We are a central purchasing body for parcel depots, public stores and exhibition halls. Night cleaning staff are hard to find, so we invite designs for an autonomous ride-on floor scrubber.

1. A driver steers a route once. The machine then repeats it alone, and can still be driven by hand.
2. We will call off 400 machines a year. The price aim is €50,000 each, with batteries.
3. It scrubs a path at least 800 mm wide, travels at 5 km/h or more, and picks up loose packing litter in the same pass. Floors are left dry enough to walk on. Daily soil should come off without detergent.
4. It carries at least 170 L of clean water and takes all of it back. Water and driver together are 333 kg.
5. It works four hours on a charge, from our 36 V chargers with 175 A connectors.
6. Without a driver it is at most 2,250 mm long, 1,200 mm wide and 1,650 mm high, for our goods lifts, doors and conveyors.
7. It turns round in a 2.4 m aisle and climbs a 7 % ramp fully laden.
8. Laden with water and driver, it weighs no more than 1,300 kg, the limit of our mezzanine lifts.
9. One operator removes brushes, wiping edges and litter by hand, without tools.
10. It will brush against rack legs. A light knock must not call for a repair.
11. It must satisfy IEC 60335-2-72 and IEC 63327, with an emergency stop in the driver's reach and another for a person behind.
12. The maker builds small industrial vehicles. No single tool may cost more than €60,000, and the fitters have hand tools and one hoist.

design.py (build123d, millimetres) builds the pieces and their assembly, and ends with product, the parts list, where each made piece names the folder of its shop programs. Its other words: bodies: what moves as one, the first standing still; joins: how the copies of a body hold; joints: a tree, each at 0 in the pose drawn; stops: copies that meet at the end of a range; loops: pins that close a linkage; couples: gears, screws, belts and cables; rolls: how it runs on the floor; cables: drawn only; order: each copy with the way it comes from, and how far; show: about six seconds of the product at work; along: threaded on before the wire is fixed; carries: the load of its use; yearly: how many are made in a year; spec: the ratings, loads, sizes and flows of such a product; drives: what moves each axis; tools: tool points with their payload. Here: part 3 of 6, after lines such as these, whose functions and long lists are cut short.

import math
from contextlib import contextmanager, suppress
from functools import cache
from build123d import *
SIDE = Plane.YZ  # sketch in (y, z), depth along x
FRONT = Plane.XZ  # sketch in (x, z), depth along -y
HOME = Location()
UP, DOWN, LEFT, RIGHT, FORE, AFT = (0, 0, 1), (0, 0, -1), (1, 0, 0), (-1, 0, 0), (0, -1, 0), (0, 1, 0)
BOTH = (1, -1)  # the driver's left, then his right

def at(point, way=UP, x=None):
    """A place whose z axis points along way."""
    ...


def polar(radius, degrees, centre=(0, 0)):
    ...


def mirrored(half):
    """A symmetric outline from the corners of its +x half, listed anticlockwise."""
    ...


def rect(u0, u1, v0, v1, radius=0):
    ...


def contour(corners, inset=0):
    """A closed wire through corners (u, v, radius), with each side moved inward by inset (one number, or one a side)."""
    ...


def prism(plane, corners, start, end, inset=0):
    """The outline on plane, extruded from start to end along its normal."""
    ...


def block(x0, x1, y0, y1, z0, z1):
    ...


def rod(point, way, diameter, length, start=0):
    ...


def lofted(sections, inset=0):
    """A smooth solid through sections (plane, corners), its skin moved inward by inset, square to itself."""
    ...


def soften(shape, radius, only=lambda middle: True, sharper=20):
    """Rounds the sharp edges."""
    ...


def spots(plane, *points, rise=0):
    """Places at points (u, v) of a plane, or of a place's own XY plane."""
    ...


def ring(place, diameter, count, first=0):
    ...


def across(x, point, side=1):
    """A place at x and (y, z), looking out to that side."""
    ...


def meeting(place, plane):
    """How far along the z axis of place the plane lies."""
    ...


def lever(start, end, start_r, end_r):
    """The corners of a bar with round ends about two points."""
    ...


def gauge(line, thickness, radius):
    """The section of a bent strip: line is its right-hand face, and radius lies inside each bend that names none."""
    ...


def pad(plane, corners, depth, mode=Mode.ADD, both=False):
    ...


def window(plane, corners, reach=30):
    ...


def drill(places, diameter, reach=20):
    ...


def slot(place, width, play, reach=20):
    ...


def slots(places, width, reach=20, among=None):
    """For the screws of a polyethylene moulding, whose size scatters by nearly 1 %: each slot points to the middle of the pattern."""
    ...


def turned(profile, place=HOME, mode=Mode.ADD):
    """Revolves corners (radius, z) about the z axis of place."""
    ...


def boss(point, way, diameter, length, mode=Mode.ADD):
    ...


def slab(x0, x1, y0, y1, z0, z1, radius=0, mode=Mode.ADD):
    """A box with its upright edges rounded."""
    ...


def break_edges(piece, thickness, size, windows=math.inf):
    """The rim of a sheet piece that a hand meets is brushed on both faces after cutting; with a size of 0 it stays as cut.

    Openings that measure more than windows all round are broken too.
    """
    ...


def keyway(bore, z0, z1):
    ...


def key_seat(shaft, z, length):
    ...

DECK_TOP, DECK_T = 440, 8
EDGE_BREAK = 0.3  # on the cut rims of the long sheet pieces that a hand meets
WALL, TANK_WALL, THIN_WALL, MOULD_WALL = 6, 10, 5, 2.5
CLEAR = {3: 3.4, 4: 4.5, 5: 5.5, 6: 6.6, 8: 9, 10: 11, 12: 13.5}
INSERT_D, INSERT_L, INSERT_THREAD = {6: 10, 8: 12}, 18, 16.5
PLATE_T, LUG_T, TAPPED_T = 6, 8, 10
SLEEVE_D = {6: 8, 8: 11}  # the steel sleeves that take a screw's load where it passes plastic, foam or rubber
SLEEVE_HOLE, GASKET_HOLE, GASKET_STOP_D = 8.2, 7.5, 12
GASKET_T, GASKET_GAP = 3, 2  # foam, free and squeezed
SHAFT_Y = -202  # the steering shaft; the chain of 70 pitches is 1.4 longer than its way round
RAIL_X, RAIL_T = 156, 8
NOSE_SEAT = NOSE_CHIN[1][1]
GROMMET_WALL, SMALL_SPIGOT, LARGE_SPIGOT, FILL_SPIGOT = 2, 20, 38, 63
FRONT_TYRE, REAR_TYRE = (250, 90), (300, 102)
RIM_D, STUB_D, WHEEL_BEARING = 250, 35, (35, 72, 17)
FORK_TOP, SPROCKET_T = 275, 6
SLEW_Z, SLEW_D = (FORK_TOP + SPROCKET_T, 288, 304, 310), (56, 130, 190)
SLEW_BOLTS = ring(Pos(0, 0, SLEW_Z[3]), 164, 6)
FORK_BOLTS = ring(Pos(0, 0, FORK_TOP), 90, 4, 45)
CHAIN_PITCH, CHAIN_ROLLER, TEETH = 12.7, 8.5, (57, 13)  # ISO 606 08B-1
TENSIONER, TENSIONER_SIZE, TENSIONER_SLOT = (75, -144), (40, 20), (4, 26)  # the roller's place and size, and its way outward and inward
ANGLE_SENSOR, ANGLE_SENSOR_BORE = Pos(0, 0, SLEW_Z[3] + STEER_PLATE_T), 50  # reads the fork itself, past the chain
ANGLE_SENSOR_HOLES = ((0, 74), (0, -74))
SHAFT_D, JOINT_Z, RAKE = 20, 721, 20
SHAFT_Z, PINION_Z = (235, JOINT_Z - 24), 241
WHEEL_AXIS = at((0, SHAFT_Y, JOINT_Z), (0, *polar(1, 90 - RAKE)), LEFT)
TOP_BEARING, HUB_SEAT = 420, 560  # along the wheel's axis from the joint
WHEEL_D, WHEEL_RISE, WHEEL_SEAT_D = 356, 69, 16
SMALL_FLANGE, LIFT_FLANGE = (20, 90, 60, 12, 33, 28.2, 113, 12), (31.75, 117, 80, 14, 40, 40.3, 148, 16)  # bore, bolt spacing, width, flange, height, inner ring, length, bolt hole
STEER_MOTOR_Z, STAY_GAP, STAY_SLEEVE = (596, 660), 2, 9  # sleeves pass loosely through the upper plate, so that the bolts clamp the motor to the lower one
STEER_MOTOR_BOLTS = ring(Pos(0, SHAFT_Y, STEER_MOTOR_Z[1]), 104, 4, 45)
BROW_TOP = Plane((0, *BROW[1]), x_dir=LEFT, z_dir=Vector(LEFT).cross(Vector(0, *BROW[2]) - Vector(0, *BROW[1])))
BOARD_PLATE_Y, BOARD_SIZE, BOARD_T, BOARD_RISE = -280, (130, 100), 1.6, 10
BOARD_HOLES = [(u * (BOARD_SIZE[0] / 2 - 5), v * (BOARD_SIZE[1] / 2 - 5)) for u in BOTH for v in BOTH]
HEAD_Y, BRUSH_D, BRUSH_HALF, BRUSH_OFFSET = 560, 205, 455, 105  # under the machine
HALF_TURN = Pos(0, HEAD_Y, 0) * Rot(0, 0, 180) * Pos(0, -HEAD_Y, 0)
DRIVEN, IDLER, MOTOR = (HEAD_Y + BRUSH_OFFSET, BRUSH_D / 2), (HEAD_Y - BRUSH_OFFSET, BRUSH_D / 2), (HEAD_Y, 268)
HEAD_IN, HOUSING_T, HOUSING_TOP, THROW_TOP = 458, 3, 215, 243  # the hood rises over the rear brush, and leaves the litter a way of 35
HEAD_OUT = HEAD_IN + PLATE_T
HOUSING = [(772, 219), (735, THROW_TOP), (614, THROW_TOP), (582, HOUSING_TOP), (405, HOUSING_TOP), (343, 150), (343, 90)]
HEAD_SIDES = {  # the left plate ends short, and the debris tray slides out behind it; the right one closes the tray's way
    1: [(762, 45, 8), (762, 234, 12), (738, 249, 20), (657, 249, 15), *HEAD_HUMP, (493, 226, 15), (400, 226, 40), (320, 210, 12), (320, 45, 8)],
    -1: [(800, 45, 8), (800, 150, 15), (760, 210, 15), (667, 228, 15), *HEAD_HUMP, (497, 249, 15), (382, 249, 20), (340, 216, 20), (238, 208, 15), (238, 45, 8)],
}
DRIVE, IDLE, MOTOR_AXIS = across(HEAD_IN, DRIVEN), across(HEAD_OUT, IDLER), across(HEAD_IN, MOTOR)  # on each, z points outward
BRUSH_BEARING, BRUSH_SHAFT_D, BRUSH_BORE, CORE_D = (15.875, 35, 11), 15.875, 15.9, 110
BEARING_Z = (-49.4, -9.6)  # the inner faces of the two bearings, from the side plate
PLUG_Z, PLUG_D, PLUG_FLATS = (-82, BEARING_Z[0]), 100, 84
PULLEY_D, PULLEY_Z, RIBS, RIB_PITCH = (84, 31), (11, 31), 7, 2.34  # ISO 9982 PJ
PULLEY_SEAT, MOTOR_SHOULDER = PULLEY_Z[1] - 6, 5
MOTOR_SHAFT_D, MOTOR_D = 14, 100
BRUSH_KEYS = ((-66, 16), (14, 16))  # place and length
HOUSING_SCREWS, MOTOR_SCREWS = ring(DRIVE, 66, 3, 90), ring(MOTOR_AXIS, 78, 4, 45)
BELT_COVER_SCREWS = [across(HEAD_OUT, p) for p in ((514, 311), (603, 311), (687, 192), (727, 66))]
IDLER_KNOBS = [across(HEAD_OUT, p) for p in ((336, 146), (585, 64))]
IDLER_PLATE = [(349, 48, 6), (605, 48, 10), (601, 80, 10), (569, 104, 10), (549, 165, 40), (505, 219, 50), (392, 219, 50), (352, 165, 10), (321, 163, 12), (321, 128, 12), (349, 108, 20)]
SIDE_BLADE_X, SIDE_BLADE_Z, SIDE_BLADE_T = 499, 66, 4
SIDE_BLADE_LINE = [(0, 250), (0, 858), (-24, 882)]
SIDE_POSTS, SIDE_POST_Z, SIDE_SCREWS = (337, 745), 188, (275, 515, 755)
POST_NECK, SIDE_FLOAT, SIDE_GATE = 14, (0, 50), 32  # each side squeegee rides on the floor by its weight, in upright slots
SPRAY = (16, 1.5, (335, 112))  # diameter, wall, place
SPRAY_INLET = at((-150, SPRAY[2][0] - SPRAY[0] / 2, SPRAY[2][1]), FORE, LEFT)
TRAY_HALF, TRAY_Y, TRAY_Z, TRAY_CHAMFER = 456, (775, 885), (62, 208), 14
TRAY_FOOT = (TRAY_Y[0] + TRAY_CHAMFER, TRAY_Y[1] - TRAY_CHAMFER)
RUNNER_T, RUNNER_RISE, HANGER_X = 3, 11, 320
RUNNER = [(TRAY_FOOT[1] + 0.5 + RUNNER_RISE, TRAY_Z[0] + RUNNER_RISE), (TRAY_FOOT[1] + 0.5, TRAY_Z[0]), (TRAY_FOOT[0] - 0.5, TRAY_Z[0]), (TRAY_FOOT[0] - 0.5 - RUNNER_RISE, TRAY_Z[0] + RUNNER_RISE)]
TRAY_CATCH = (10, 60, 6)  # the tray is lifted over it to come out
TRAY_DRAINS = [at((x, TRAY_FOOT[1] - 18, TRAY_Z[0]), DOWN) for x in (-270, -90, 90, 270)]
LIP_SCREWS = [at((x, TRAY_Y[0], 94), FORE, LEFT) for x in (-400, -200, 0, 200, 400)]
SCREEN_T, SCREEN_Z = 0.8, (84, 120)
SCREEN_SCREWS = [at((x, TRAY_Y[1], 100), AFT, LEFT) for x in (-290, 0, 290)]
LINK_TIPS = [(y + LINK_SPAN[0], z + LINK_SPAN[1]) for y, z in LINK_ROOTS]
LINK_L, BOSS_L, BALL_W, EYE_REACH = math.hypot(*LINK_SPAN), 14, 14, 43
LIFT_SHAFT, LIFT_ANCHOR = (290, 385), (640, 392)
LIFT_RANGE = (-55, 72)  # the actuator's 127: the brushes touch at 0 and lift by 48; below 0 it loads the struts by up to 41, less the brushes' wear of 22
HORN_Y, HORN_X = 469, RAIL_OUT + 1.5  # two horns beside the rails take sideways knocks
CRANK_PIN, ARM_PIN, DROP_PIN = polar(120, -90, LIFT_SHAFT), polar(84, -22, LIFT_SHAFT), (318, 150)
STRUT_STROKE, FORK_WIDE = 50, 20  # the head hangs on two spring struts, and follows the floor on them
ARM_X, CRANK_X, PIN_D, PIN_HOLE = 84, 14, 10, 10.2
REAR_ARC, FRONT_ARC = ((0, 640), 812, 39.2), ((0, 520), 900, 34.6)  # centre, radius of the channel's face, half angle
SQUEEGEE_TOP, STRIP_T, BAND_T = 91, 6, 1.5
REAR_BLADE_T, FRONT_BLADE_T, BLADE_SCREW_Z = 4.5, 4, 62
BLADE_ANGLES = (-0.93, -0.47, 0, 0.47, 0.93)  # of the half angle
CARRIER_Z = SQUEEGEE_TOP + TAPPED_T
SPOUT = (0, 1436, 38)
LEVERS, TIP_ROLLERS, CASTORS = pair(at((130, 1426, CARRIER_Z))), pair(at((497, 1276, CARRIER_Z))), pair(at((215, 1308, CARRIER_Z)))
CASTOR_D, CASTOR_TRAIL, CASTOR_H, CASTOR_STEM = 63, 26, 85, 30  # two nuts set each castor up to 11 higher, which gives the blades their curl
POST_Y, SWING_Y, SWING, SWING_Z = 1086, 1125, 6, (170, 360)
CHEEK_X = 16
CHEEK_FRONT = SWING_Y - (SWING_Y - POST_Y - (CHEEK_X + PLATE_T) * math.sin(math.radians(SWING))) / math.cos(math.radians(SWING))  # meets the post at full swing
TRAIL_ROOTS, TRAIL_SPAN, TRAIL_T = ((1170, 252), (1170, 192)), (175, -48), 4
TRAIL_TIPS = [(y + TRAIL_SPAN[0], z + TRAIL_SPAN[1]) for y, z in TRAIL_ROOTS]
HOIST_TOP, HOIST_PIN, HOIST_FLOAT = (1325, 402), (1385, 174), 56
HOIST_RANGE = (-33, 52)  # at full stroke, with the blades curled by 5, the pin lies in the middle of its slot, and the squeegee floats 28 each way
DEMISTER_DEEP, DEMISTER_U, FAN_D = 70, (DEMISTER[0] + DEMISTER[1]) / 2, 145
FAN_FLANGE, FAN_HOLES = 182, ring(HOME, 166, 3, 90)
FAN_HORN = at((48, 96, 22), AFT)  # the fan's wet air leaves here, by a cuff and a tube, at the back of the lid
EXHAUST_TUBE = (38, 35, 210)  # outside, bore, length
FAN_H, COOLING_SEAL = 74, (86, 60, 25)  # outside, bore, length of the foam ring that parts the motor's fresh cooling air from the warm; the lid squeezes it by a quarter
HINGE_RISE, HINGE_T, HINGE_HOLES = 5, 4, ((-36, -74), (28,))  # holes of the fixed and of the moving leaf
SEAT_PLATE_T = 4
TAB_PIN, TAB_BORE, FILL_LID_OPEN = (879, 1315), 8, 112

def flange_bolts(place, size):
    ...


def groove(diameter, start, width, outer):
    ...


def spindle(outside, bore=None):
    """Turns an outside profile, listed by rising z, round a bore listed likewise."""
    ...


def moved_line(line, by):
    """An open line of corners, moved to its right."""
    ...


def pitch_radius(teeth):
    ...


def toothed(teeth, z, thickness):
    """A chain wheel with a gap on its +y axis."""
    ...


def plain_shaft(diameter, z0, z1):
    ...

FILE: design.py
# ================================================================ scrub head
def make_head_housing(edge=EDGE_BREAK):
    with BuildPart() as housing:
        pad(SIDE.offset(-HEAD_IN), gauge(HOUSING, HOUSING_T, 5), 2 * HEAD_IN)
        break_edges(housing, HOUSING_T, edge)
    return housing.part


def head_side(hand, edge):
    """Both are drawn on the left; the right one is turned about the head's middle."""
    with BuildPart() as side:
        pad(SIDE.offset(HEAD_IN), HEAD_SIDES[hand], PLATE_T)
        reach = BRUSH_D / 2 + 3  # the brush slides out through this arch
        window(SIDE.offset(HEAD_IN), [(IDLER[0] - reach, 0, 0), (IDLER[0] + reach, 0, 0), (IDLER[0] + reach, IDLER[1] + reach, reach), (IDLER[0] - reach, IDLER[1] + reach, reach)])
        drill([DRIVE], 44.3)
        drill([MOTOR_AXIS], 50.3)
        drill(HOUSING_SCREWS + MOTOR_SCREWS, CLEAR[6])
        drill([across(HEAD_IN, (y, SIDE_POST_Z)) for y in SIDE_POSTS], 10.3)
        drill(BELT_COVER_SCREWS + IDLER_KNOBS, 6)
        break_edges(side, PLATE_T, edge)
    return side.part


def make_left_head_side(edge=EDGE_BREAK):
    return head_side(1, edge)


def make_right_head_side(edge=EDGE_BREAK):
    return head_side(-1, edge)


def make_guide_horn():
    with BuildPart() as horn:
        pad(FRONT.offset(-LUG_T / 2), [(110, HOUSING_TOP), (250, HOUSING_TOP), (190, 376, 10), (HORN_X + 4, 376, 3), (HORN_X, 364, 20), (HORN_X, 268, 12)], LUG_T)
    return horn.part


def on_housing(y):
    """The height of the housing's front slope at y."""
    (y1, z1), (y0, z0) = HOUSING[-3:-1]
    return z0 + (z1 - z0) * (y - y0) / (y1 - y0)


def make_head_lug():
    (y0, z0), (y1, z1) = LINK_TIPS
    with BuildPart() as lug:
        pad(SIDE, [(349, on_housing(349)), HOUSING[-3], (HORN_Y - 4, HOUSING_TOP), (y0 + 20, z0 + 22, 18), (y0 - 14, z0 + 22, 18), (y1 - 22, z1 + 12, 18), (y1 - 22, z1 - 22, 18)], LUG_T)
        drill([across(0, p) for p in LINK_TIPS], 14.3)
    return lug.part


def make_lift_lug():
    y, z = DROP_PIN
    with BuildPart() as lug:
        pad(SIDE, [(HOUSING[-2][0], 126), HOUSING[-2], (364, on_housing(364)), (y - 14, z + 14, 12), (y - 14, z - 14, 12)], LUG_T)
        drill([across(0, DROP_PIN)], PIN_HOLE)
    return lug.part


SPRAY_JET, SPRAY_FEED = 2.5, 8
SPRAY_HOLES = [at((x, SPRAY[2][0], SPRAY[2][1] - SPRAY[0] / 2), DOWN) for x in range(-400, 401, 100)]


def make_spray_tube():
    diameter, wall, centre = SPRAY
    with BuildPart() as tube:
        boss((-HEAD_IN, *centre), LEFT, diameter, 2 * HEAD_IN)
        boss((-HEAD_IN, *centre), LEFT, diameter - 2 * wall, 2 * HEAD_IN, Mode.SUBTRACT)
        drill(SPRAY_HOLES, SPRAY_JET, 5)
        drill([SPRAY_INLET], SPRAY_FEED, 6)
    return tube.part


def make_tray_runner(edge=EDGE_BREAK):
    """A shallow trough, in which the debris tray slides."""
    with BuildPart() as runner:
        pad(SIDE.offset(-HEAD_IN), gauge(RUNNER, RUNNER_T, 3), 2 * HEAD_IN + TRAY_CATCH[0])
        for place in TRAY_DRAINS:
            window(Plane.XY.offset(TRAY_Z[0]), rect(place.position.X - 30, place.position.X + 30, TRAY_FOOT[0] + 16, TRAY_FOOT[1] - 10, 8), 5)
        break_edges(runner, RUNNER_T, edge, windows=100)
    return runner.part


def make_tray_hanger():
    """Reaches from the hood over and round the debris tray, and carries its runner."""
    under, rear = TRAY_Z[0] - RUNNER_T, TRAY_Y[1] + 7
    inner = [(690, THROW_TOP), *HOUSING[1::-1], (rear, HOUSING[0][1], 8), (rear, under, 12), (TRAY_FOOT[0] + 6, under)]
    with BuildPart() as hanger:
        pad(SIDE, inner + [(TRAY_FOOT[0] + 6, 47, 6), (rear + 22, 40, 25), (rear + 22, 245, 25), (750, 265, 40), (690, 258, 8)], LUG_T)
    return hanger.part


def make_tray_catch():
    wide, long, high = TRAY_CATCH
    with BuildPart() as catch:
        slab(0, wide, -long / 2, long / 2, 0, high, 2)
    return catch.part


def make_tray_lip():
    with BuildPart() as lip:
        pad(FRONT.offset(-TRAY_Y[0]), rect(10 - TRAY_HALF, TRAY_HALF - 10, 2, 106, 3), 3)
        drill(LIP_SCREWS, CLEAR[6])
    return lip.part


def make_tray_screen():
    y, (low, high) = TRAY_Y[1] - THIN_WALL, SCREEN_Z
    with BuildPart() as screen:
        pad(SIDE.offset(-330), gauge([(y, low), (y, high), (y - 36, high)], SCREEN_T, 1), 660)
        drill(SCREEN_SCREWS, CLEAR[6], 10)
        drill([Pos(x, y - v, high) for x in range(-315, 316, 30) for v in (14, 26)], 7, 5)
    return screen.part


CARTRIDGE_END = BEARING_Z[0] - 4
BEARING_HOUSING = [(23, CARTRIDGE_END), (24, CARTRIDGE_END + 1), (24, -10), (41, -10), (41, 0), (22, 0), (22, PLATE_T - 0.5), (21.5, PLATE_T)]
HOUSING_BORE = [(18.1, CARTRIDGE_END), (17.5, CARTRIDGE_END + 0.6), (17.5, PLATE_T - 0.6), (18.1, PLATE_T)]
HOUSING_GROOVES = [(37, z, 1.6) for z in (BEARING_Z[0] - 1.6, BEARING_Z[1] + BRUSH_BEARING[2])]  # DIN 472


def make_bearing_housing():
    with BuildPart() as housing:
        spindle(BEARING_HOUSING, HOUSING_BORE)
        for diameter, start, width in HOUSING_GROOVES:
            groove(30, start, width, diameter)
        drill(ring(Pos(), 66, 3, 90), 6)
    return housing.part


BRUSH_SHAFT = plain_shaft(BRUSH_SHAFT_D, PLUG_Z[0] + 0.5, PULLEY_SEAT - 0.5)
END_TAP = 16


def make_brush_shaft():
    with BuildPart() as shaft:
        spindle(BRUSH_SHAFT)
        drill([Pos(0, 0, BRUSH_SHAFT[k][1]) for k in (0, -1)], 6, END_TAP)
        for seat in BRUSH_KEYS:
            key_seat(BRUSH_SHAFT_D, *seat)
    return shaft.part


def sleeve(outer, bore, length):
    with BuildPart() as piece:
        turned([(bore / 2, 0), (outer / 2, 0), (outer / 2, length), (bore / 2, length)])
    return piece.part


BEARING_SPACER = (21, 16, BEARING_Z[1] - BEARING_Z[0] - BRUSH_BEARING[2])  # outside, bore, length
BLADE_POST = [(4.6, -4), (5, -3.6), (5, 0), (15, 0), (15, SIDE_BLADE_X - HEAD_OUT + STRIP_T + 4.5)]
POST_GROOVE = (POST_NECK, SIDE_BLADE_X - HEAD_OUT - 0.5, STRIP_T + 1)
NOSE_POST = (25, 9, NOSE_SEAT - DECK_TOP)


def make_bearing_spacer():
    return sleeve(*BEARING_SPACER)


def make_blade_post():
    with BuildPart() as post:
        spindle(BLADE_POST)
        groove(*POST_GROOVE, 40)
    return post.part


def make_nose_post():
    return sleeve(*NOSE_POST)


RIB_Z = [sum(PULLEY_Z) / 2 + (k - (RIBS - 1) / 2) * RIB_PITCH for k in range(RIBS)]
NECK_R = 11.5  # the hubs bear on the inner rings only
RIB_SLOT, RIB_FLANK = (0.6, 2), math.tan(math.radians(20))  # floor and depth of the 40 degree grooves
PULLEYS = {
    "Brush pulley": ([(NECK_R, BEARING_Z[1] + BRUSH_BEARING[2]), (NECK_R, PULLEY_Z[0]), (PULLEY_D[0] / 2, PULLEY_Z[0]), (PULLEY_D[0] / 2, PULLEY_Z[1])], BRUSH_BORE, 30),
    "Motor pulley": ([(PULLEY_D[1] / 2, MOTOR_SHOULDER), (PULLEY_D[1] / 2, PULLEY_Z[1])], 14.02, 23),
}  # outside, bore, recess for the end screw


def pulley(name):
    outside, bore, recess = PULLEYS[name]
    rim, (floor, deep) = outside[-1][0], RIB_SLOT
    flank = [(rim - deep, floor / 2), (rim, floor / 2 + deep * RIB_FLANK), (rim + 1, floor / 2 + deep * RIB_FLANK)]
    with BuildPart() as wheel:
        spindle(outside, [(bore / 2, outside[0][1]), (bore / 2, PULLEY_SEAT), (recess / 2, PULLEY_SEAT), (recess / 2, PULLEY_Z[1])])
        for z in RIB_Z:
            turned([(r, z + half) for r, half in flank] + [(r, z - half) for r, half in flank[::-1]], mode=Mode.SUBTRACT)
        keyway(bore, 0, PULLEY_SEAT + 1)
    return wheel.part


def make_brush_pulley():
    return pulley("Brush pulley")


def make_motor_pulley():
    return pulley("Motor pulley")


PLUG = [(PLUG_D / 2 - 3, PLUG_Z[0]), (PLUG_D / 2, PLUG_Z[0] + 3), (PLUG_D / 2, PLUG_Z[1] - 11), (NECK_R, PLUG_Z[1] - 11), (NECK_R, PLUG_Z[1])]


def make_drive_plug():
    with BuildPart() as plug:
        spindle(PLUG)
        drill([Pos()], BRUSH_BORE, 100)
        keyway(BRUSH_BORE, *PLUG_Z)
        for hand in BOTH:
            slab(-60, 60, hand * PLUG_FLATS / 2, hand * 60, *PLUG_Z, mode=Mode.SUBTRACT)
    return plug.part


IDLER_BEARING_Z = -35
IDLER_STUB = [(6.9, -39.5), (7.505, -38.9), (7.505, -24), (10.5, -24), (10.5, -8), (15, -8), (15, 0)]  # bearing seat k5
IDLER_GROOVE = (14.3, IDLER_BEARING_Z - 1.1, 1.1)  # DIN 471
IDLER_HUB = [(CORE_D / 2 - 3, -44), (CORE_D / 2 - 0.2, -40), (CORE_D / 2 - 0.2, -6), (CORE_D / 2 + 5, -6), (CORE_D / 2 + 5, -2)]  # leaves the brush 3 of end float
IDLER_SEAT = BRUSH_BEARING[1] - 0.14  # the acetal still grips the turning outer ring when it is warm
IDLER_BORE = [(15, -44), (15, IDLER_BEARING_Z), (IDLER_SEAT / 2, IDLER_BEARING_Z), (IDLER_SEAT / 2, -19), (20, -19), (20, -2)]
IDLER_RING = (37, IDLER_BEARING_Z + BRUSH_BEARING[2], 1.6)  # DIN 472


def make_idler_stub():
    with BuildPart() as stub:
        spindle(IDLER_STUB)
        groove(*IDLER_GROOVE, 30)
        drill([Pos()], 8, END_TAP)
    return stub.part


def make_idler_hub():
    with BuildPart() as hub:
        spindle(IDLER_HUB, IDLER_BORE)
        groove(30, *IDLER_RING[1:], IDLER_RING[0])
    return hub.part


def make_idler_plate():
    with BuildPart() as plate:
        pad(SIDE.offset(HEAD_OUT), IDLER_PLATE, PLATE_T)
        drill([IDLE], CLEAR[8])
        drill(IDLER_KNOBS, CLEAR[6])
    return plate.part


def side_strip(inner, thickness, half, hole, edge=0):
    """A layer of the side squeegee, inner outside the carrier's inner face; blade and band turn over for the other side."""
    line = [(x, y, 50 + inner) for x, y in moved_line(SIDE_BLADE_LINE, inner + thickness)]
    with BuildPart() as strip:
        pad(Plane.XY.offset(-half), gauge(line, thickness, 0), 2 * half)
        drill([across(inner, (y, 0)) for y in SIDE_SCREWS], hole, 8)
        break_edges(strip, thickness, edge)
    return strip.part


def side_posts(side):
    return [(HOME if side > 0 else HALF_TURN) * across(HEAD_OUT, (y, SIDE_POST_Z)) for y in SIDE_POSTS]


def side_blade_carrier(side, edge):
    """Two ears ride on the head's posts; lifted to the gates of their slots and pushed forward, it comes off without tools."""
    half, r, post = 34, POST_NECK / 2 + 0.5, SIDE_POST_Z - SIDE_BLADE_Z
    top, gate, low = post - SIDE_FLOAT[0] + POST_NECK / 2, post - SIDE_GATE, post - SIDE_FLOAT[1] - POST_NECK / 2
    with BuildPart() as carrier:
        add(side_strip(0, STRIP_T, half, 6))
        for y in (round(place.position.Y) for place in side_posts(side)):
            pad(SIDE, [(y - 40, half), (y + 24, half), (y + 24, top + 16, 12), (y - 26, top + 16, 12)], STRIP_T)
            window(SIDE, [(y - r, low, r), (y + r, low, r), (y + r, gate - r, 2), (y + 30, gate - r), (y + 30, gate + r), (y + r, gate + r, 2), (y + r, top, r), (y - r, top, r)])
        break_edges(carrier, STRIP_T, edge)
        if side < 0:
            mirror(about=SIDE, mode=Mode.REPLACE)
    return carrier.part


def make_left_blade_carrier(edge=EDGE_BREAK):
    return side_blade_carrier(1, edge)


def make_right_blade_carrier(edge=EDGE_BREAK):
    return side_blade_carrier(-1, edge)


def make_side_blade():
    return side_strip(STRIP_T, SIDE_BLADE_T, SIDE_BLADE_Z, CLEAR[6])


def make_side_band(edge=EDGE_BREAK):
    return side_strip(STRIP_T + SIDE_BLADE_T, BAND_T, 22, CLEAR[6], edge)


# ================================================================ head lift
LIFT_BAR = plain_shaft(LIFT_FLANGE[0], 2 - RAIL_X, RAIL_X - 2)


def make_lift_shaft():
    with BuildPart() as shaft:
        spindle(LIFT_BAR)
    return shaft.part


def lift_lever(pin):
    with BuildPart() as arm:
        pad(SIDE, lever(LIFT_SHAFT, pin, 27, 14), LUG_T)
        drill([across(0, LIFT_SHAFT)], LIFT_FLANGE[0] + 0.3)
        drill([across(0, pin)], PIN_HOLE)
    return arm.part


def make_lift_crank():
    return lift_lever(CRANK_PIN)


def make_torque_arm():
    return lift_lever(ARM_PIN)


# ================================================================ squeegee
def arc_places(arc, outward):
    """Where the screws of a blade stand on the outside of its steel strip."""
    centre, radius, half = arc
    return [at((*polar(radius + outward * STRIP_T, 90 - half * share, centre), BLADE_SCREW_Z), (*polar(outward, 90 - half * share), 0), UP) for share in BLADE_ANGLES]


def arc_strip(arc, outward, inner, thickness, low, high, hole, more=0):
    centre, radius, half = arc
    r0, r1 = sorted(radius + outward * r for r in (inner, inner + thickness))
    section = Plane((*centre, 0), x_dir=(*polar(1, 90 - half - more), 0), z_dir=(*polar(1, -half - more), 0))
    revolve(section * Face(contour(rect(r0, r1, low, high))), Axis((*centre, 0), UP), 2 * (half + more))
    drill(arc_places(arc, outward), hole)


def make_rear_strip():
    with BuildPart() as strip:
        arc_strip(REAR_ARC, 1, 0, STRIP_T, 28, SQUEEGEE_TOP, 6)
    return strip.part


def make_front_strip():
    with BuildPart() as strip:
        arc_strip(FRONT_ARC, -1, 0, STRIP_T, 28, SQUEEGEE_TOP, 6)
    return strip.part


def make_rear_blade():
    with BuildPart() as blade:
        arc_strip(REAR_ARC, 1, STRIP_T, REAR_BLADE_T, 0, CARRIER_Z - 2, CLEAR[6], 1.35)
    return blade.part


def make_front_blade():
    centre, radius, half = FRONT_ARC
    with BuildPart() as blade:
        arc_strip(FRONT_ARC, -1, STRIP_T, FRONT_BLADE_T, 0, SQUEEGEE_TOP - 1, CLEAR[6], 0.55)
        for k in range(-4, 5):  # the water enters by these notches
            window(Plane((*polar(radius, 90 + k * 7.5, centre), 0), x_dir=(*polar(1, k * 7.5), 0), z_dir=(*polar(1, k * 7.5 - 90), 0)), rect(-4, 4, -5, 16))
    return blade.part


def make_rear_band(edge=EDGE_BREAK):
    with BuildPart() as band:
        arc_strip(REAR_ARC, 1, STRIP_T + REAR_BLADE_T, BAND_T, 38, 88, CLEAR[6])
        break_edges(band, BAND_T, edge)
    return band.part


def make_front_band(edge=EDGE_BREAK):
    with BuildPart() as band:
        arc_strip(FRONT_ARC, -1, STRIP_T + FRONT_BLADE_T, BAND_T, 38, 88, CLEAR[6])
        break_edges(band, BAND_T, edge)
    return band.part


def make_squeegee_top(edge=EDGE_BREAK):
    edges = [[polar(radius + grow, 90 + hand * half, centre) for hand in (-1, 0, 1)] for (centre, radius, half), grow in ((REAR_ARC, STRIP_T - 0.1), (FRONT_ARC, -22))]
    with BuildPart() as top:
        with BuildSketch(Plane.XY.offset(SQUEEGEE_TOP)):
            with BuildLine():
                for arc in edges:
                    ThreePointArc(*arc)
                for k in (0, 2):
                    Line(edges[0][k], edges[1][k])
            make_face()
        extrude(amount=TAPPED_T)
        drill([Pos(*SPOUT[:2], SQUEEGEE_TOP)], SPOUT[2] - 6)
        drill(LEVERS, 10)
        drill(TIP_ROLLERS, 8)
        break_edges(top, TAPPED_T, edge)
    return top.part


SPOUT_TUBE = (SPOUT[2], SPOUT[2] - 4, 45)


def make_spout():
    return sleeve(*SPOUT_TUBE)


def make_squeegee_carrier(edge=EDGE_BREAK):
    x, y, _ = LEVERS[0].position
    with BuildPart() as carrier:
        pad(Plane.XY.offset(CARRIER_Z), mirrored([(60, 1318, 20), (180, 1290, 30), (245, 1290, 20), (245, 1350, 20), (175, 1400, 20), (165, 1446, 8), (95, 1446, 8), (75, 1412, 15)]), PLATE_T)
        for hand in BOTH:  # open slots, so that the squeegee breaks away
            window(Plane.XY.offset(CARRIER_Z), rect(hand * x - 5.5, hand * x + 5.5, y - 5.5, y + 40, 5.5))
        drill(CASTORS, CLEAR[10])
        break_edges(carrier, PLATE_T, edge)
    return carrier.part


def make_carrier_lug():
    y, top = TRAIL_TIPS[0]
    slot_end = tuple(Vector(HOIST_PIN) + (Vector(HOIST_PIN) - Vector(HOIST_TOP)).normalized() * HOIST_FLOAT)[:2]
    with BuildPart() as lug:
        pad(SIDE, [(y - 18, CARRIER_Z + PLATE_T), (slot_end[0] + 18, CARRIER_Z + PLATE_T), (HOIST_PIN[0] + 14, HOIST_PIN[1] + 20, 14), (y + 14, top + 17, 14), (y - 18, top + 17, 14)], PLATE_T)
        drill([across(0, p) for p in TRAIL_TIPS], PIN_HOLE)
        window(SIDE, lever(HOIST_PIN, slot_end, PIN_HOLE / 2 + 0.05, PIN_HOLE / 2 + 0.05))
    return lug.part


def make_swing_cheek():
    (y, top), (_, low) = TRAIL_ROOTS
    with BuildPart() as cheek:
        pad(SIDE, [(CHEEK_FRONT, low - 17), (y + 18, low - 17, 14), (y + 18, 305, 30), (HOIST_TOP[0] + 17, HOIST_TOP[1] - 20, 14), (HOIST_TOP[0] + 17, HOIST_TOP[1] + 18, 14), (1230, HOIST_TOP[1] + 18, 30), (1165, 352, 15), (CHEEK_FRONT, 352)], PLATE_T)
        drill([across(0, p) for p in (*TRAIL_ROOTS, HOIST_TOP)], PIN_HOLE)
    return cheek.part


SWING_TUBE = (2 * CHEEK_X, 23, SWING_Z[1] - SWING_Z[0] - 5.5)  # leaves two bush flanges and 1.5 of end play
SWING_PIN = [(14, -4), (14, 0), (9.97, 0), (9.97, 211.2), (9.2, 212)]
SWING_GROOVE = (19, SWING_Z[1] - SWING_Z[0] + 2 * LUG_T + 0.7, 1.3)  # DIN 471


def make_swing_tube():
    return sleeve(*SWING_TUBE)


def make_swing_pin():
    with BuildPart() as pin:
        spindle(SWING_PIN)
        groove(*SWING_GROOVE, 40)
    return pin.part


def make_trailing_link():
    """A folded channel about its first pin, along y."""
    length, half = math.hypot(*TRAIL_SPAN), CHEEK_X + PLATE_T + 0.5 + TRAIL_T
    with BuildPart() as link:
        pad(FRONT.offset(-length - 14), gauge([(-half, 14), (-half, -26), (half, -26), (half, 14)], TRAIL_T, 4), length + 28)
        pad(SIDE, [(-14, -14, 13), (38, -14, 0), (38, -30), (length - 38, -30), (length - 38, -14), (length + 14, -14, 13), (length + 14, 14, 13), (-14, 14, 13)], 40, Mode.INTERSECT, both=True)
        drill([across(0, (y, 0)) for y in (0, length)], PIN_HOLE, 40)
    return link.part


def make_machine_board():
    with BuildPart() as board:
        slab(-BOARD_SIZE[0] / 2, BOARD_SIZE[0] / 2, -BOARD_SIZE[1] / 2, BOARD_SIZE[1] / 2, 0, BOARD_T)
        drill([Pos(u, v, 0) for u, v in BOARD_HOLES], 3.2)
    return board.part


# ================================================================ standard parts
PITCH = {3: 0.5, 4: 0.7, 6: 1, 8: 1.25, 10: 1.5, 12: 1.75}
FLANGE_HEAD = {6: (10, 6.6, 14.2, 1.1), 8: (13, 8.1, 18, 1.2), 10: (15, 9.2, 22.3, 1.5), 12: (16, 11.5, 26.6, 1.8)}  # DIN 6921: flats, height, flange, its edge
STAR_KNOB = {6: (16, 21), 8: (20, 26)}  # DIN 6336: radius, height
BUTTON_HEAD = {3: (5.7, 1.65, 2), 4: (7.6, 2.2, 2.5), 6: (10.5, 3.3, 4)}  # ISO 7380: diameter, height, key
LOCK_NUT = {6: (10, 5.2, 7), 8: (13, 6.8, 9.2), 10: (16, 8.4, 11.4), 12: (18, 10.8, 14.4)}  # ISO 7040: flats, hexagon, height
WELD_NUT = {10: (17, 8), 12: (19, 10)}  # DIN 929: flats, height
SHAFT_CLIPS = {35: (33, 1.5, 3.9), 20: (19, 1.2, 2.6), 15: (14.3, 1, 2.2)}  # DIN 471: groove, thickness, width
E_CLIP = (8, 16, 1)  # DIN 6799: groove, outside, thickness
PIN_PLAY, PIN_TAIL = 1.2, 5  # from a clevis pin's grip to its groove, for the plates' tolerance and powder coat, and to its end
IDLER_BEARING = (15, 35, 11)


def revolved(profile):
    with BuildPart() as piece:
        turned(profile)
    return piece.part


def stepped(*steps, edge=0):
    """The profile of a round part from its steps (diameter, from, to), listed by rising z."""
    corners = [(d / 2, z, 0) for d, z0, z1 in steps for z in (z0, z1)]
    return [(0, steps[0][1], 0), *corners[:-1], (*corners[-1][:2], edge), (0, steps[-1][2], 0)]


def hexagon(flats, z0, z1, mode=Mode.ADD):
    pad(Plane.XY.offset(z0), [polar(flats / math.sqrt(3), 60 * k) for k in range(6)], z1 - z0, mode)


def shank(size, length):
    return [(0, -length), (size * 0.42, -length), (size / 2, size * 0.08 - length), (size / 2, 0)]


def case(wide, high, z0, z1, radius=4, edge=0):
    """A housing about the origin, with its top edges rounded."""
    body = prism(Plane.XY, rect(-wide / 2, wide / 2, -high / 2, high / 2, radius), z0, z1)
    add(soften(body, edge, lambda p: p.Z > z1 - 0.1) if edge else body)

def make_flange_bolt(size, length):
    flats, height, flange, edge = FLANGE_HEAD[size]
    with BuildPart() as bolt:
        turned([*shank(size, length), (flange / 2, 0), (flange / 2, edge), (flats / 2 - 1, 2 * edge), (0, 2 * edge)])
        hexagon(flats, edge, height)
    return bolt.part


def make_button_screw(size, length):
    head, height, key = BUTTON_HEAD[size]
    with BuildPart() as screw:
        turned([*shank(size, length), (head / 2, 0), (head / 2, height * 0.3), (head * 0.36, height * 0.8, head / 3), (key * 0.62, height), (0, height)])
        hexagon(key, height * 0.4, height, Mode.SUBTRACT)
    return screw.part


def make_set_screw(size, length):
    with BuildPart() as screw:
        turned([*shank(size, length), (0, 0)])
        hexagon(size / 2, -3, 0, Mode.SUBTRACT)
    return screw.part


def make_low_thumb_screw(size, length):
    return revolved([*shank(size, length), (size, 0), (size, 0.3), (2 * size, 0.3, 0.6), (2 * size, 5, 0.6), (0, 5)])


def make_screw_sleeve(size, length):
    return sleeve(SLEEVE_D[size], size + 0.4, length)


def make_gasket_stop():
    return sleeve(GASKET_STOP_D, 6.4, GASKET_GAP)


def make_push_on_washer():
    with BuildPart() as washer:
        turned(rect(3.78, 7.5, 0, 0.4))
        for place in ring(HOME, 8, 6):  # slits between its claws
            drill([place], 1.6)
    return washer.part


def make_tapping_screw():
    with BuildPart() as screw:
        turned([(0, -13), (0.4, -13), (2.1, -9.6), (2.1, 0), (4, 0), (4, 2), (2.6, 3.5), (0, 3.5)])
        for wide, high in ((4, 1), (1, 4)):
            slab(-wide / 2, wide / 2, -high / 2, high / 2, 1.6, 4, mode=Mode.SUBTRACT)
    return screw.part


def make_lock_nut(size):
    flats, hex_h, height = LOCK_NUT[size]
    with BuildPart() as nut:
        hexagon(flats, 0, hex_h)
        turned([(0, hex_h), (flats * 0.47, hex_h), (flats * 0.4, height), (0, height)])
        drill([HOME], size)
    return nut.part


def thin_nut(size, flats, height):
    with BuildPart() as nut:
        hexagon(flats, 0, height)
        drill([HOME], size)
    return nut.part


def make_weld_nut(size):
    return thin_nut(size, *WELD_NUT[size])


def make_jam_nut():
    return thin_nut(10, 16, 5)


def make_panel_nut():
    return thin_nut(22, 26, 6)


def make_beacon_nut():
    return thin_nut(30, 36, 6)


def make_wheel_washer():
    return sleeve(24, 13, 2.5)


def make_end_washer():
    return sleeve(22, 6.6, 2)


def make_insert(size):
    r = INSERT_D[size] / 2 + 0.03
    return revolved([(size / 2, 0), (r, 0), (r, -INSERT_L, r - 1), (0, -INSERT_L), (0, -INSERT_THREAD), (size / 2, -INSERT_THREAD)])


def make_cable_grommet(hole):
    bore, body = hole / 2 - GROMMET_WALL, hole * 0.51
    return revolved([(bore, -10), (body - 1, -10), (body, -8), (body, 0), (body + 2.5, 0), (body + 2.5, 2, 1), (bore, 2, 1)])


def make_seal_bush(spigot):
    """Seals a lamp or a fitting in a moulded wall; it is drawn as it is before it is squeezed."""
    bore, body = spigot / 2 - 0.25, spigot / 2 + GROMMET_WALL + 0.25
    return revolved([(bore, -10), (body - 1, -10), (body, -8.5), (body, 0), (bore, 0)])


def make_standoff():
    with BuildPart() as standoff:
        hexagon(5.5, 0, BOARD_RISE)
        turned([*shank(3, 6), (0, 0)])
        drill([Pos(0, 0, BOARD_RISE)], 3, 6)
    return standoff.part


def circlip(inner, outer, thickness, lugs):
    with BuildPart() as clip:
        turned(rect(inner, outer, 0, thickness))
        slab(-7, 7, -lugs[1], -lugs[0], 0, thickness, 1)
        slab(-2, 2, -outer - 9, 0, 0, thickness, mode=Mode.SUBTRACT)
        drill([Pos(u, -sum(lugs) / 2) for u in (-4.5, 4.5)], 1.7)
    return clip.part


def make_shaft_circlip(size):
    floor, thickness, width = SHAFT_CLIPS[size]
    return circlip(floor / 2, floor / 2 + width, thickness, (floor / 2 + 0.1, floor / 2 + width + 1.6))


def make_e_clip():
    floor, outer, thickness = E_CLIP
    with BuildPart() as clip:
        turned(rect(floor / 2, outer / 2, 0, thickness))
        slab(0, outer, -0.43 * floor, 0.43 * floor, 0, thickness, mode=Mode.SUBTRACT)
    return clip.part


def make_bore_circlip():
    return circlip(15.1, 18.5, 1.5, (12.4, 16.5))


def make_key(width, length):
    """Lies along z, on the floor of its seat at x = 0."""
    with BuildPart() as key:
        pad(SIDE, rect(-width / 2, width / 2, -length / 2, length / 2, width / 2), width)
    return key.part


def make_clevis_pin(grip):
    r, end, width = PIN_D / 2, -grip - PIN_TAIL, E_CLIP[2] + 0.05
    with BuildPart() as pin:
        turned([(0, end), (r - 0.8, end), (r, end + 0.8), (r, 0), (8, 0), (8, 2), (7, 3), (0, 3)])
        groove(E_CLIP[0], -grip - PIN_PLAY - width, width, 20)
    return pin.part


def make_hinge_pin():
    ends, knurl = plain_shaft(TAB_BORE - 0.04, 0, 160), TAB_BORE / 2 + 0.04
    return revolved([(0, 0), *ends[:2], (ends[1][0], 13), (knurl, 14), (knurl, 21), (ends[1][0], 22), *ends[2:], (0, 160)])


def ring_split(size):
    return size[0] / 2 + 0.16 * (size[1] - size[0])


def raceway(radius, width):
    """The row of balls, as a ridge"""
    return [(radius, width * 0.3), (radius + width * 0.2, width / 2), (radius, width * 0.7)]


def make_inner_ring(size):
    bore, race, width = size[0] / 2, ring_split(size), size[2]
    return revolved([(bore, 0, 0.6), (race, 0), *raceway(race, width), (race, width), (bore, width, 0.6)])


def make_outer_ring(size):
    """With its two seals."""
    seal, outer, width = ring_split(size) + 0.05, size[1] / 2, size[2]
    lip = outer + size[0] / 2 - seal
    return revolved([(seal, 0.5), (lip, 0.5), (lip, 0), (outer, 0, 0.6), (outer, width, 0.6), (lip, width), (lip, width - 0.5), (seal, width - 0.5), *raceway(seal, width)[::-1]])


def grub(radius, z, turn=90):
    """Where a set screw meets its shaft."""
    return at((*polar(radius, turn), z), (*polar(1, turn), 0))


def flange_grub(size):
    return grub(size[0] / 2, size[4] - 4.8)


def make_flange_housing(size):
    _, spacing, width, flange, height, race, length, hole = size
    with BuildPart() as housing:
        for hand in BOTH:
            pad(Plane.XY, lever((0, 0), (hand * spacing / 2, 0), width / 2, (length - spacing) / 2), flange)
        turned([(0, 0), (width / 2 - 2, 0), (width / 2 - 3, height - 9, 3), (0, height - 9)])
        drill([HOME], race + 0.1, 50)
        drill(flange_bolts(HOME, size), hole)
    return housing.part


def make_flange_insert(size):
    with BuildPart() as insert:
        turned(rect(size[0] / 2, size[5] / 2, 2, size[4]))
        drill([flange_grub(size)], 6, 8)
    return insert.part


def make_swing_bush():
    return revolved([(10.02, 2), (15, 2), (15, 0), (11.53, 0), (11.53, -19.5), (10.02, -19.5)])


def make_rod_end():
    """The ball's bore runs along z, and the shank along x."""
    with BuildPart() as eye:
        Cylinder(13, 10.5)
        turned([(0, 11), (5.2, 11), (7.5, 18), (7.5, EYE_REACH), (0, EYE_REACH)], at((0, 0, 0), LEFT))
        drill([at((EYE_REACH, 0, 0), LEFT)], 10, 20)
        Sphere(9.55, mode=Mode.SUBTRACT)
    return eye.part


def make_rod_end_ball():
    with BuildPart() as ball:
        Sphere(9.5)
        Box(30, 30, BALL_W, mode=Mode.INTERSECT)
        drill([HOME], 10.05)
    return ball.part


LINK_ROD = LINK_L - 2 * (EYE_REACH - 16)


def make_link_rod():
    return revolved([(0, -LINK_ROD), *plain_shaft(10, -LINK_ROD, 0), (0, 0)])


def make_star_knob(size, length):
    radius, height = STAR_KNOB[size]
    with BuildPart() as knob:
        turned([*shank(size, length), (size, 0), (size, height * 0.46), (radius, height * 0.62), (radius, height, 3), (0, height)])
        drill(ring(Pos(0, 0, height), radius * 2.25, 7), radius * 0.6, height * 0.6)
    return knob.part


def make_clamp_lever():
    with BuildPart() as clamp:
        turned([*shank(10, 16), (14, 0), (14, 20, 3), (0, 20)])
        add(lofted([(Plane.XY.offset(z), rect(-wide, wide, -deep, deep, 4)) for z, wide, deep in ((18, 9, 9), (55, 16, 7), (88, 11, 5))]))
        drill([at((0, 0, 66), AFT)], 12)
    return clamp.part


def make_seat_pad():
    return revolved([*shank(4, SEAT_PLATE_T), (10, 0), (9, HINGE_T), (0, HINGE_T)])


def make_fill_latch():
    with BuildPart() as latch:
        turned([*shank(6, 16), (5.5, 0), (5.5, 11), (0, 11)])
        case(52, 18, 11, 21, 7, 3)
    return latch.part


HINGE_OPEN, HINGE_HALF = 70, 20
HINGE_BOLT = (-8, 5.5)  # (y, z) of the bolt that locks the open leaf; it is drawn pulled back


def make_hinge_strap():
    with BuildPart() as strap:
        slab(-HINGE_HALF, HINGE_HALF, HINGE_HOLES[0][-1] - 11, -6, 0, HINGE_T, 5)
        for hand in BOTH:
            pad(SIDE.offset(hand * 15.1), rect(-12, HINGE_RISE, 0, 2 * HINGE_RISE, 4), 4.9, both=True)
        slab(-10.2, 10.2, -26, 0, 0, HINGE_T, mode=Mode.SUBTRACT)
        boss((-15, 0, HINGE_RISE), LEFT, 5, 30)
        boss((-36, *HINGE_BOLT), LEFT, 4, 24)
        boss((-36, HINGE_BOLT[0], 3), UP, 6, 16)  # the bolt's handle: it travels 13 to the ear, and the bolt enters the leaf by 11
        slots(spots(HOME, *((0, v) for v in HINGE_HOLES[0])), CLEAR[6])
    return strap.part


def make_hinge_leaf():
    *toe, lock = [Vector(y, z - HINGE_RISE).rotate(Axis.Z, -HINGE_OPEN) for y, z in ((0, 1), (-16, 1), (-17, 0), (-23, 0), (-23, 4), (-12, 9), (0, 9), HINGE_BOLT)]
    with BuildPart() as leaf:
        slab(-HINGE_HALF, HINGE_HALF, 7.5, 40, 0, HINGE_T, 5)
        slab(-10, 10, 0, 10, 0, HINGE_T)
        boss((-10, 0, HINGE_RISE), LEFT, 2 * HINGE_RISE - 0.2, 20)
        pad(SIDE, [(p.X, p.Y + HINGE_RISE) for p in toe], 10, both=True)  # the toe meets the tank or the shroud when the hinge is open
        drill([at((0, 0, HINGE_RISE), LEFT)], 5.05)
        drill([across(0, (lock.X, lock.Y + HINGE_RISE))], 4.3)  # meets the strap's bolt when the hinge is open
        slot(Pos(0, HINGE_HOLES[1][0]), CLEAR[6], 6)
    return leaf.part


# ================================================================ bought wheels and steering parts
DRIVE_AXLE = at((0, 0, FRONT_TYRE[0] / 2), LEFT, AFT)
DRIVE_RIM_D, YOKE_EAR = 200, 15.5
DRIVE_RATIO, ARMATURE, SUN_SHAFT = 25, (90, -130, -60), (20, -165, 19.5)  # diameter, from and to along the axle
AIR_GAP, DRIVE_PLAY = 0.6, 0.05
PINION = Pos(0, SHAFT_Y, 0) * Rot(0, 0, 180)
PINION_GRUB, YOKE_GRUB, COLLAR_GRUB = grub(SHAFT_D / 2, 262), grub(SHAFT_D / 2, 37), grub(SHAFT_D / 2, 7.5)


def tyre(size, bore):
    band = bore / 2
    return revolved([(band, -size[1] / 2), (size[0] / 2, -size[1] / 2 + 2, 10), (size[0] / 2, size[1] / 2 - 2, 10), (band, size[1] / 2)])


def make_rear_tyre():
    return tyre(REAR_TYRE, RIM_D + 0.04)  # bonded


def make_drive_tyre():
    return tyre(FRONT_TYRE, DRIVE_RIM_D - 0.08)


def make_wheel_drive_housing():
    with BuildPart() as housing:
        turned([(0, 20), (54, 20), (54, -50), (95, -50, 6), (95, -140, 10), (68, -140), (68, -175, 10), (0, -175)], DRIVE_AXLE)
        boss((0, 0, FORK_TOP), DOWN, 150, 17)
        for hand in BOTH:
            pad(FRONT.offset(hand * 26), [(-56, 200), (-125, 200), (-125, 225), (-90, FORK_TOP), (-56, FORK_TOP)], 11, both=True)
        slab(-80, 0, -15, 15, 250, FORK_TOP, mode=Mode.SUBTRACT)  # the leads rise here
        drill([Pos(0, 0, FORK_TOP)], SLEW_D[0])
        drill(FORK_BOLTS, 12, 17)
        for (diameter, start, end), gap in ((ARMATURE, AIR_GAP), (SUN_SHAFT, DRIVE_PLAY)):
            turned(rect(0, diameter / 2 + gap, start - AIR_GAP, end + AIR_GAP), DRIVE_AXLE, Mode.SUBTRACT)
    return housing.part


def make_wheel_drive_rotor():
    """The motor's armature. Its shaft runs from the brake to the sun of the planetary gearbox, whose ring is the wheel's hub."""
    with BuildPart() as rotor:
        for diameter, start, end in (ARMATURE, SUN_SHAFT):
            turned(rect(0, diameter / 2, start, end))
    return rotor.part


def make_wheel_drive_hub():
    with BuildPart() as hub:
        turned([(54.1, -44), (DRIVE_RIM_D / 2, -44), (DRIVE_RIM_D / 2, 44), (88, 44), (80, 32), (40, 32), (36, 42, 3), (0, 42), (0, 20.1), (54.1, 20.1)])
        for place in ring(Pos(0, 0, 30), 120, 6):
            boss(place.position, UP, 15, 9)
    return hub.part


def make_slewing_inner_ring():
    with BuildPart() as race:
        turned(rect(SLEW_D[0] / 2, SLEW_D[1] / 2 - 0.05, SLEW_Z[0], SLEW_Z[2]))
        drill(FORK_BOLTS, CLEAR[12], 40)
    return race.part


def make_slewing_outer_ring():
    with BuildPart() as race:
        turned(rect(SLEW_D[1] / 2, SLEW_D[2] / 2, SLEW_Z[1], SLEW_Z[3]))
        drill(SLEW_BOLTS, 10, 40)
    return race.part


def make_steering_pinion():
    with BuildPart() as pinion:
        toothed(TEETH[1], FORK_TOP, SPROCKET_T)
        boss((0, 0, FORK_TOP), DOWN, 36, FORK_TOP - PINION_Z)
        drill([Pos(0, 0, FORK_TOP)], SHAFT_D, 40)
        keyway(SHAFT_D, PINION_Z, SLEW_Z[0])
        drill([PINION_GRUB], 6, 9)
    return pinion.part


def make_angle_sensor():
    with BuildPart() as sensor:
        pad(Plane.XY, rect(-12, 12, -84, 84, 8), 3)
        turned([(30.1, 0), (44, 0), (44, 20, 3), (30.1, 20)])
        drill([HOME], 60.2)
        drill(spots(HOME, *ANGLE_SENSOR_HOLES), CLEAR[6])
    return sensor.part


def make_angle_sensor_hub():
    return sleeve(60, ANGLE_SENSOR_BORE, 20)


def make_steering_chain():
    """The tensioner presses the left run in."""
    big = [polar(pitch_radius(TEETH[0]), 90 - k * 360 / TEETH[0]) for k in range(-18, 20)]
    small = [polar(pitch_radius(TEETH[1]), -90 + k * 360 / TEETH[1], (0, SHAFT_Y)) for k in range(3, -3, -1)]
    pressed = polar(TENSIONER_SIZE[0] / 2 + 6, 154, TENSIONER)
    run = lambda start, end, pitches: [tuple(a + (b - a) * k / pitches for a, b in zip(start, end)) for k in range(1, pitches)]
    pins = [*big, *run(big[-1], pressed, 7), pressed, *run(pressed, small[0], 6), *small, *run(small[-1], big[0], 15)]
    middle = FORK_TOP + SPROCKET_T / 2
    with BuildPart() as chain:
        for hand in BOTH:
            with BuildSketch(Plane.XY.offset(middle + hand * 3.9)):
                for grow, mode in ((4.4, Mode.ADD), (-4.4, Mode.SUBTRACT)):
                    add(Face(contour([*big[::2], big[-1], pressed, *small], -grow)), mode=mode)
                with Locations(*pins):
                    Circle(5.9)
            extrude(amount=3.6, dir=(0, 0, hand))
        with Locations(*((*p, middle) for p in pins)):
            Cylinder(CHAIN_ROLLER / 2, 17)
    return chain.part


def make_steering_motor():
    z0, z1 = STEER_MOTOR_Z
    with BuildPart() as motor:
        slab(-48, 48, SHAFT_Y - 48, SHAFT_Y + 48, z0, z1, 10)
        turned(stepped((40, 46, 54), (76, 54, 140), (54, 140, 162), edge=5), at((0, SHAFT_Y, (z0 + z1) / 2), FORE))
        drill([Pos(0, SHAFT_Y, z0)], 30.1, 70)
        drill([Pos(0, SHAFT_Y, (z0 + z1) / 2)], 70.2, 8.1)
        drill(STEER_MOTOR_BOLTS, CLEAR[8], 80)
    return motor.part


def make_steering_motor_output():
    with BuildPart() as output:
        turned(rect(SHAFT_D / 2, 15, *STEER_MOTOR_Z))
        turned(rect(14, 35, sum(STEER_MOTOR_Z) / 2 - 8, sum(STEER_MOTOR_Z) / 2 + 8))
        keyway(SHAFT_D, *STEER_MOTOR_Z)
    return output.part


def make_joint_yoke():
    """Its ears stand on the x axis, and its hub points along z."""
    with BuildPart() as yoke:
        turned([(SHAFT_D / 2, 22), (20, 22), (20, 48, 1), (SHAFT_D / 2, 48)])
        for hand in BOTH:
            pad(SIDE.offset(hand * YOKE_EAR), [(-8, 23), (-8, -8, 8), (8, -8, 8), (8, 23)], 2.5, both=True)
        drill([at((0, 0, 0), LEFT)], 8.05)
        keyway(SHAFT_D, 22, 48)
        drill([YOKE_GRUB], 6, 11)
    return yoke.part


def make_joint_cross():
    with BuildPart() as cross:
        Box(16, 16, 14)
        for way in (LEFT, AFT):
            add([rod((0, 0, 0), way, 8, 18, -18), rod((0, 0, 0), way, 12, 12.9, -12.9)])
    return cross.part


def make_shaft_collar():
    with BuildPart() as collar:
        turned(rect(SHAFT_D / 2, 20.5, 0, 15))
        drill([COLLAR_GRUB], 6, 11)
    return collar.part


def make_bellows():
    low = meeting(WHEEL_AXIS, BROW_TOP) + 4 - HUB_SEAT
    folds = [(29 - 7 * (k % 2), low * (1 - k / 6)) for k in range(7)]
    return revolved([*folds, (SHAFT_D * 0.485, 0), (SHAFT_D * 0.485, -6), (17, -6), (17, low)])


def make_steering_wheel():
    rim = WHEEL_D / 2 - 14
    with BuildPart() as wheel:
        turned([(0, 0), (30, 0), (42, 34, 10), (42, 58, 4), (0, 58)])
        with Locations((0, 0, WHEEL_RISE)):
            Torus(rim, 14)
        spoke = lofted([(SIDE.offset(r), rect(-wide, wide, z - 8, z + 8, 6)) for r, wide, z in ((26, 24, 42), (95, 15, 52), (rim, 19, WHEEL_RISE))])
        add([spoke.rotate(Axis.Z, 120 * k) for k in range(3)])
        turned([(0, 0), (8.6, 0), (8, 0.6), (8, 32), (22, 32), (22, 58), (0, 58)], mode=Mode.SUBTRACT)
        keyway(WHEEL_SEAT_D, 0, 32)
    return wheel.part


def make_steering_wheel_cap():
    return revolved([(19, 0), (19, -10), (22.04, -10), (22.04, 0), (36, 0), (35, 6, 4), (0, 9), (0, 0)])


TIP_ROLLER_SIZE = (76, 24)


def make_roller(size, bolt):
    return revolved([(bolt + 0.1, 0), (size[0] / 2, 0, size[1] / 5), (size[0] / 2, size[1], size[1] / 5), (bolt + 0.1, size[1])])


def make_roller_sleeve(size, bolt):
    """With the roller's two washers."""
    return revolved([(bolt / 2 + 0.2, -3), (bolt + 3, -3), (bolt + 3, -0.3), (bolt, -0.3), (bolt, size[1] + 0.3), (bolt + 3, size[1] + 0.3), (bolt + 3, size[1] + 3), (bolt / 2 + 0.2, size[1] + 3)])


CASTOR_AXLE = at((0, CASTOR_TRAIL, CASTOR_D / 2 - CASTOR_H), LEFT, AFT)


def make_castor_stem():
    return revolved(stepped((20, -18, -8), (36, -8, 0), (10, 0, CASTOR_STEM)))


def make_castor_fork():
    _, y, z = CASTOR_AXLE.position
    with BuildPart() as fork:
        turned(rect(10.05, 24, -18, -8.1))
        for hand in BOTH:
            pad(SIDE.offset(hand * 15), [(-16, -16), (y - 8, z - 10, 8), (y + 12, z - 10, 8), (18, -16)], 1.5, both=True)
        add(rod(CASTOR_AXLE.position, LEFT, 8, 19, -19))
    return fork.part


def make_castor_wheel():
    return revolved([(4.05, -13), (12, -13), (12, -11), (CASTOR_D / 2, -11, 5), (CASTOR_D / 2, 11, 5), (12, 11), (12, 13), (4.05, 13)])


# ================================================================ bought motors, actuators, brushes and belts
LIFT_REACH, HOIST_REACH = math.dist(LIFT_ANCHOR, CRANK_PIN), math.dist(HOIST_TOP, HOIST_PIN)
LIFT_UNIT = (2 * CRANK_X - 1, 40, 25, 60, 125, LIFT_REACH, LIFT_RANGE)  # eye width, tube, rod, motor, its length, reach as drawn, range
HOIST_UNIT = (2 * CHEEK_X - 1, 28, 18, 44, 80, HOIST_REACH, HOIST_RANGE)
MOTOR_L = 240


def eye(z, width):
    add(rod((0, 0, z), LEFT, 22, width / 2, -width / 2))
    drill([at((0, 0, z), LEFT)], PIN_D + 0.2)


def motor_offset(unit):
    return unit[3] / 2 + 33


def make_actuator(unit):
    """About its rear pin, which lies along x; the rod points along z."""
    width, tube, ram, motor, length, reach, (_, stroke) = unit
    with BuildPart() as body:
        turned(stepped((20, 0, 42), (tube, 42, reach - stroke - 18)))
        pad(Plane.XY.offset(42), lever((motor_offset(unit), 0), (0, 0), motor / 2 + 2, tube / 2 + 3), 36)
        turned(stepped((motor, 78, 78 + length), edge=5), Pos(motor_offset(unit), 0))
        boss((0, 0, 48), UP, ram + 0.1, reach, Mode.SUBTRACT)
        eye(0, width)
    return body.part


def make_actuator_rod(unit):
    width, _, ram, _, _, reach, (_, stroke) = unit
    with BuildPart() as body:
        turned(stepped((ram, 48 + stroke, reach - 16), (16, reach - 16, reach)))
        eye(reach, width)
    return body.part


STRUT_L, STRUT_TUBE = math.dist(ARM_PIN, DROP_PIN), (36, 126)


def strut_fork(z, way):
    """A fork round a pin at z, which lies along x; its shank points the given way."""
    half = FORK_WIDE / 2
    pad(SIDE, [(-half, z - way * 12, 6), (half, z - way * 12, 6), (half, z + way * 31), (-half, z + way * 31)], half, both=True)
    slab(-LUG_T / 2 - 0.5, LUG_T / 2 + 0.5, -half, half, z - 26, z + 26, mode=Mode.SUBTRACT)
    drill([at((0, 0, z), LEFT)], PIN_HOLE)


def make_spring_strut():
    """About its upper pin; the rod points along z, and is drawn right out."""
    top, end = STRUT_TUBE
    with BuildPart() as tube:
        strut_fork(0, 1)
        turned(stepped((16, 31, top), (32, top, end), edge=3))
        turned(stepped((24.1, end - 12 - STRUT_STROKE, end - 6), (12.1, end - 6, end)), mode=Mode.SUBTRACT)
    return tube.part


def make_spring_strut_rod():
    end = STRUT_TUBE[1]
    with BuildPart() as ram:
        strut_fork(STRUT_L, -1)
        turned(stepped((24, end - 12, end - 6), (12, end - 6, STRUT_L - 31)))
    return ram.part


def make_brush_motor():
    with BuildPart() as motor:
        turned([(0, -MOTOR_L), (MOTOR_D / 2, -MOTOR_L, 8), (MOTOR_D / 2, 48 - MOTOR_L), (MOTOR_D / 2 - 2, 48 - MOTOR_L), (MOTOR_D / 2 - 2, -20), (MOTOR_D / 2, -20), (MOTOR_D / 2, 0), (25, 0), (25, 3), (0, 3)])
        drill([HOME], MOTOR_SHAFT_D + 3.1, 40)
        drill(ring(HOME, 78, 4, 45), 6, 14)
    return motor.part


def make_brush_motor_rotor():
    with BuildPart() as rotor:
        turned(stepped((MOTOR_SHAFT_D + 3, -39.9, MOTOR_SHOULDER), (MOTOR_SHAFT_D, MOTOR_SHOULDER, PULLEY_SEAT - 0.5)))
        drill([Pos(0, 0, PULLEY_SEAT)], 6, END_TAP)
        key_seat(MOTOR_SHAFT_D, *BRUSH_KEYS[1])
    return rotor.part


def make_ribbed_belt():
    """Its back only, without the ribs that lie in the grooves"""
    width, plane = RIBS * RIB_PITCH, SIDE.offset(HEAD_IN + sum(PULLEY_Z) / 2)
    with BuildPart() as belt:
        for grow, mode in ((2.2, Mode.ADD), (0, Mode.SUBTRACT)):
            pad(plane, lever(DRIVEN, MOTOR, PULLEY_D[0] / 2 + grow, PULLEY_D[1] / 2 + grow), width / 2, mode, both=True)
    return belt.part


def make_brush():
    """Lies along -z from the side plate that carries its drive; each row of tufts is one rib"""
    start, rows = BRUSH_HALF - HEAD_IN, 20
    tufts = [polar(r, 360 * (k + share) / rows) for k in range(rows) for r, share in ((64, -0.2), (BRUSH_D / 2, -0.3), (BRUSH_D / 2, 0), (BRUSH_D / 2, 0.3), (64, 0.2))]
    with BuildPart() as brush:
        pad(Plane.XY.offset(start), tufts, -2 * BRUSH_HALF)
        for z0, z1, bore in ((-1000, PLUG_Z[0] - 8, CORE_D), (PLUG_Z[0] - 8, PLUG_Z[0], 40), (PLUG_Z[0] + 22, 0, CORE_D)):
            boss((0, 0, z0), UP, bore, z1 - z0, Mode.SUBTRACT)
        add(rod((0, 0, PLUG_Z[0]), UP, PLUG_D + 0.4, 22) & block(-60, 60, -PLUG_FLATS / 2 - 0.2, PLUG_FLATS / 2 + 0.2, -100, 0), mode=Mode.SUBTRACT)
    return brush.part


def make_vacuum_fan():
    """The motor stands over the sealed scroll, and draws its own cooling air by the holes in its cap."""
    with BuildPart() as fan:
        turned([(22, -60), (FAN_D / 2, -60, 8), (FAN_D / 2, 0), (FAN_FLANGE / 2, 0), (FAN_FLANGE / 2, 3), (70, 3), (70, 42, 6), (44, 42), (44, FAN_H, 8), (0, FAN_H), (0, -20), (6.05, -20), (6.05, -36), (64, -36), (64, -56), (22, -56)])
        horn = FAN_HORN.position
        boss(horn, FORE, EXHAUST_TUBE[0], horn.Y)
        boss(horn, FORE, EXHAUST_TUBE[1] - 3, horn.Y, Mode.SUBTRACT)
        boss((horn.X, 8, -40), UP, 24, 40 + horn.Z, Mode.SUBTRACT)
        drill(ring(Pos(0, 0, FAN_H), 50, 8), 10, 6)
        drill(FAN_HOLES, CLEAR[6])
    return fan.part
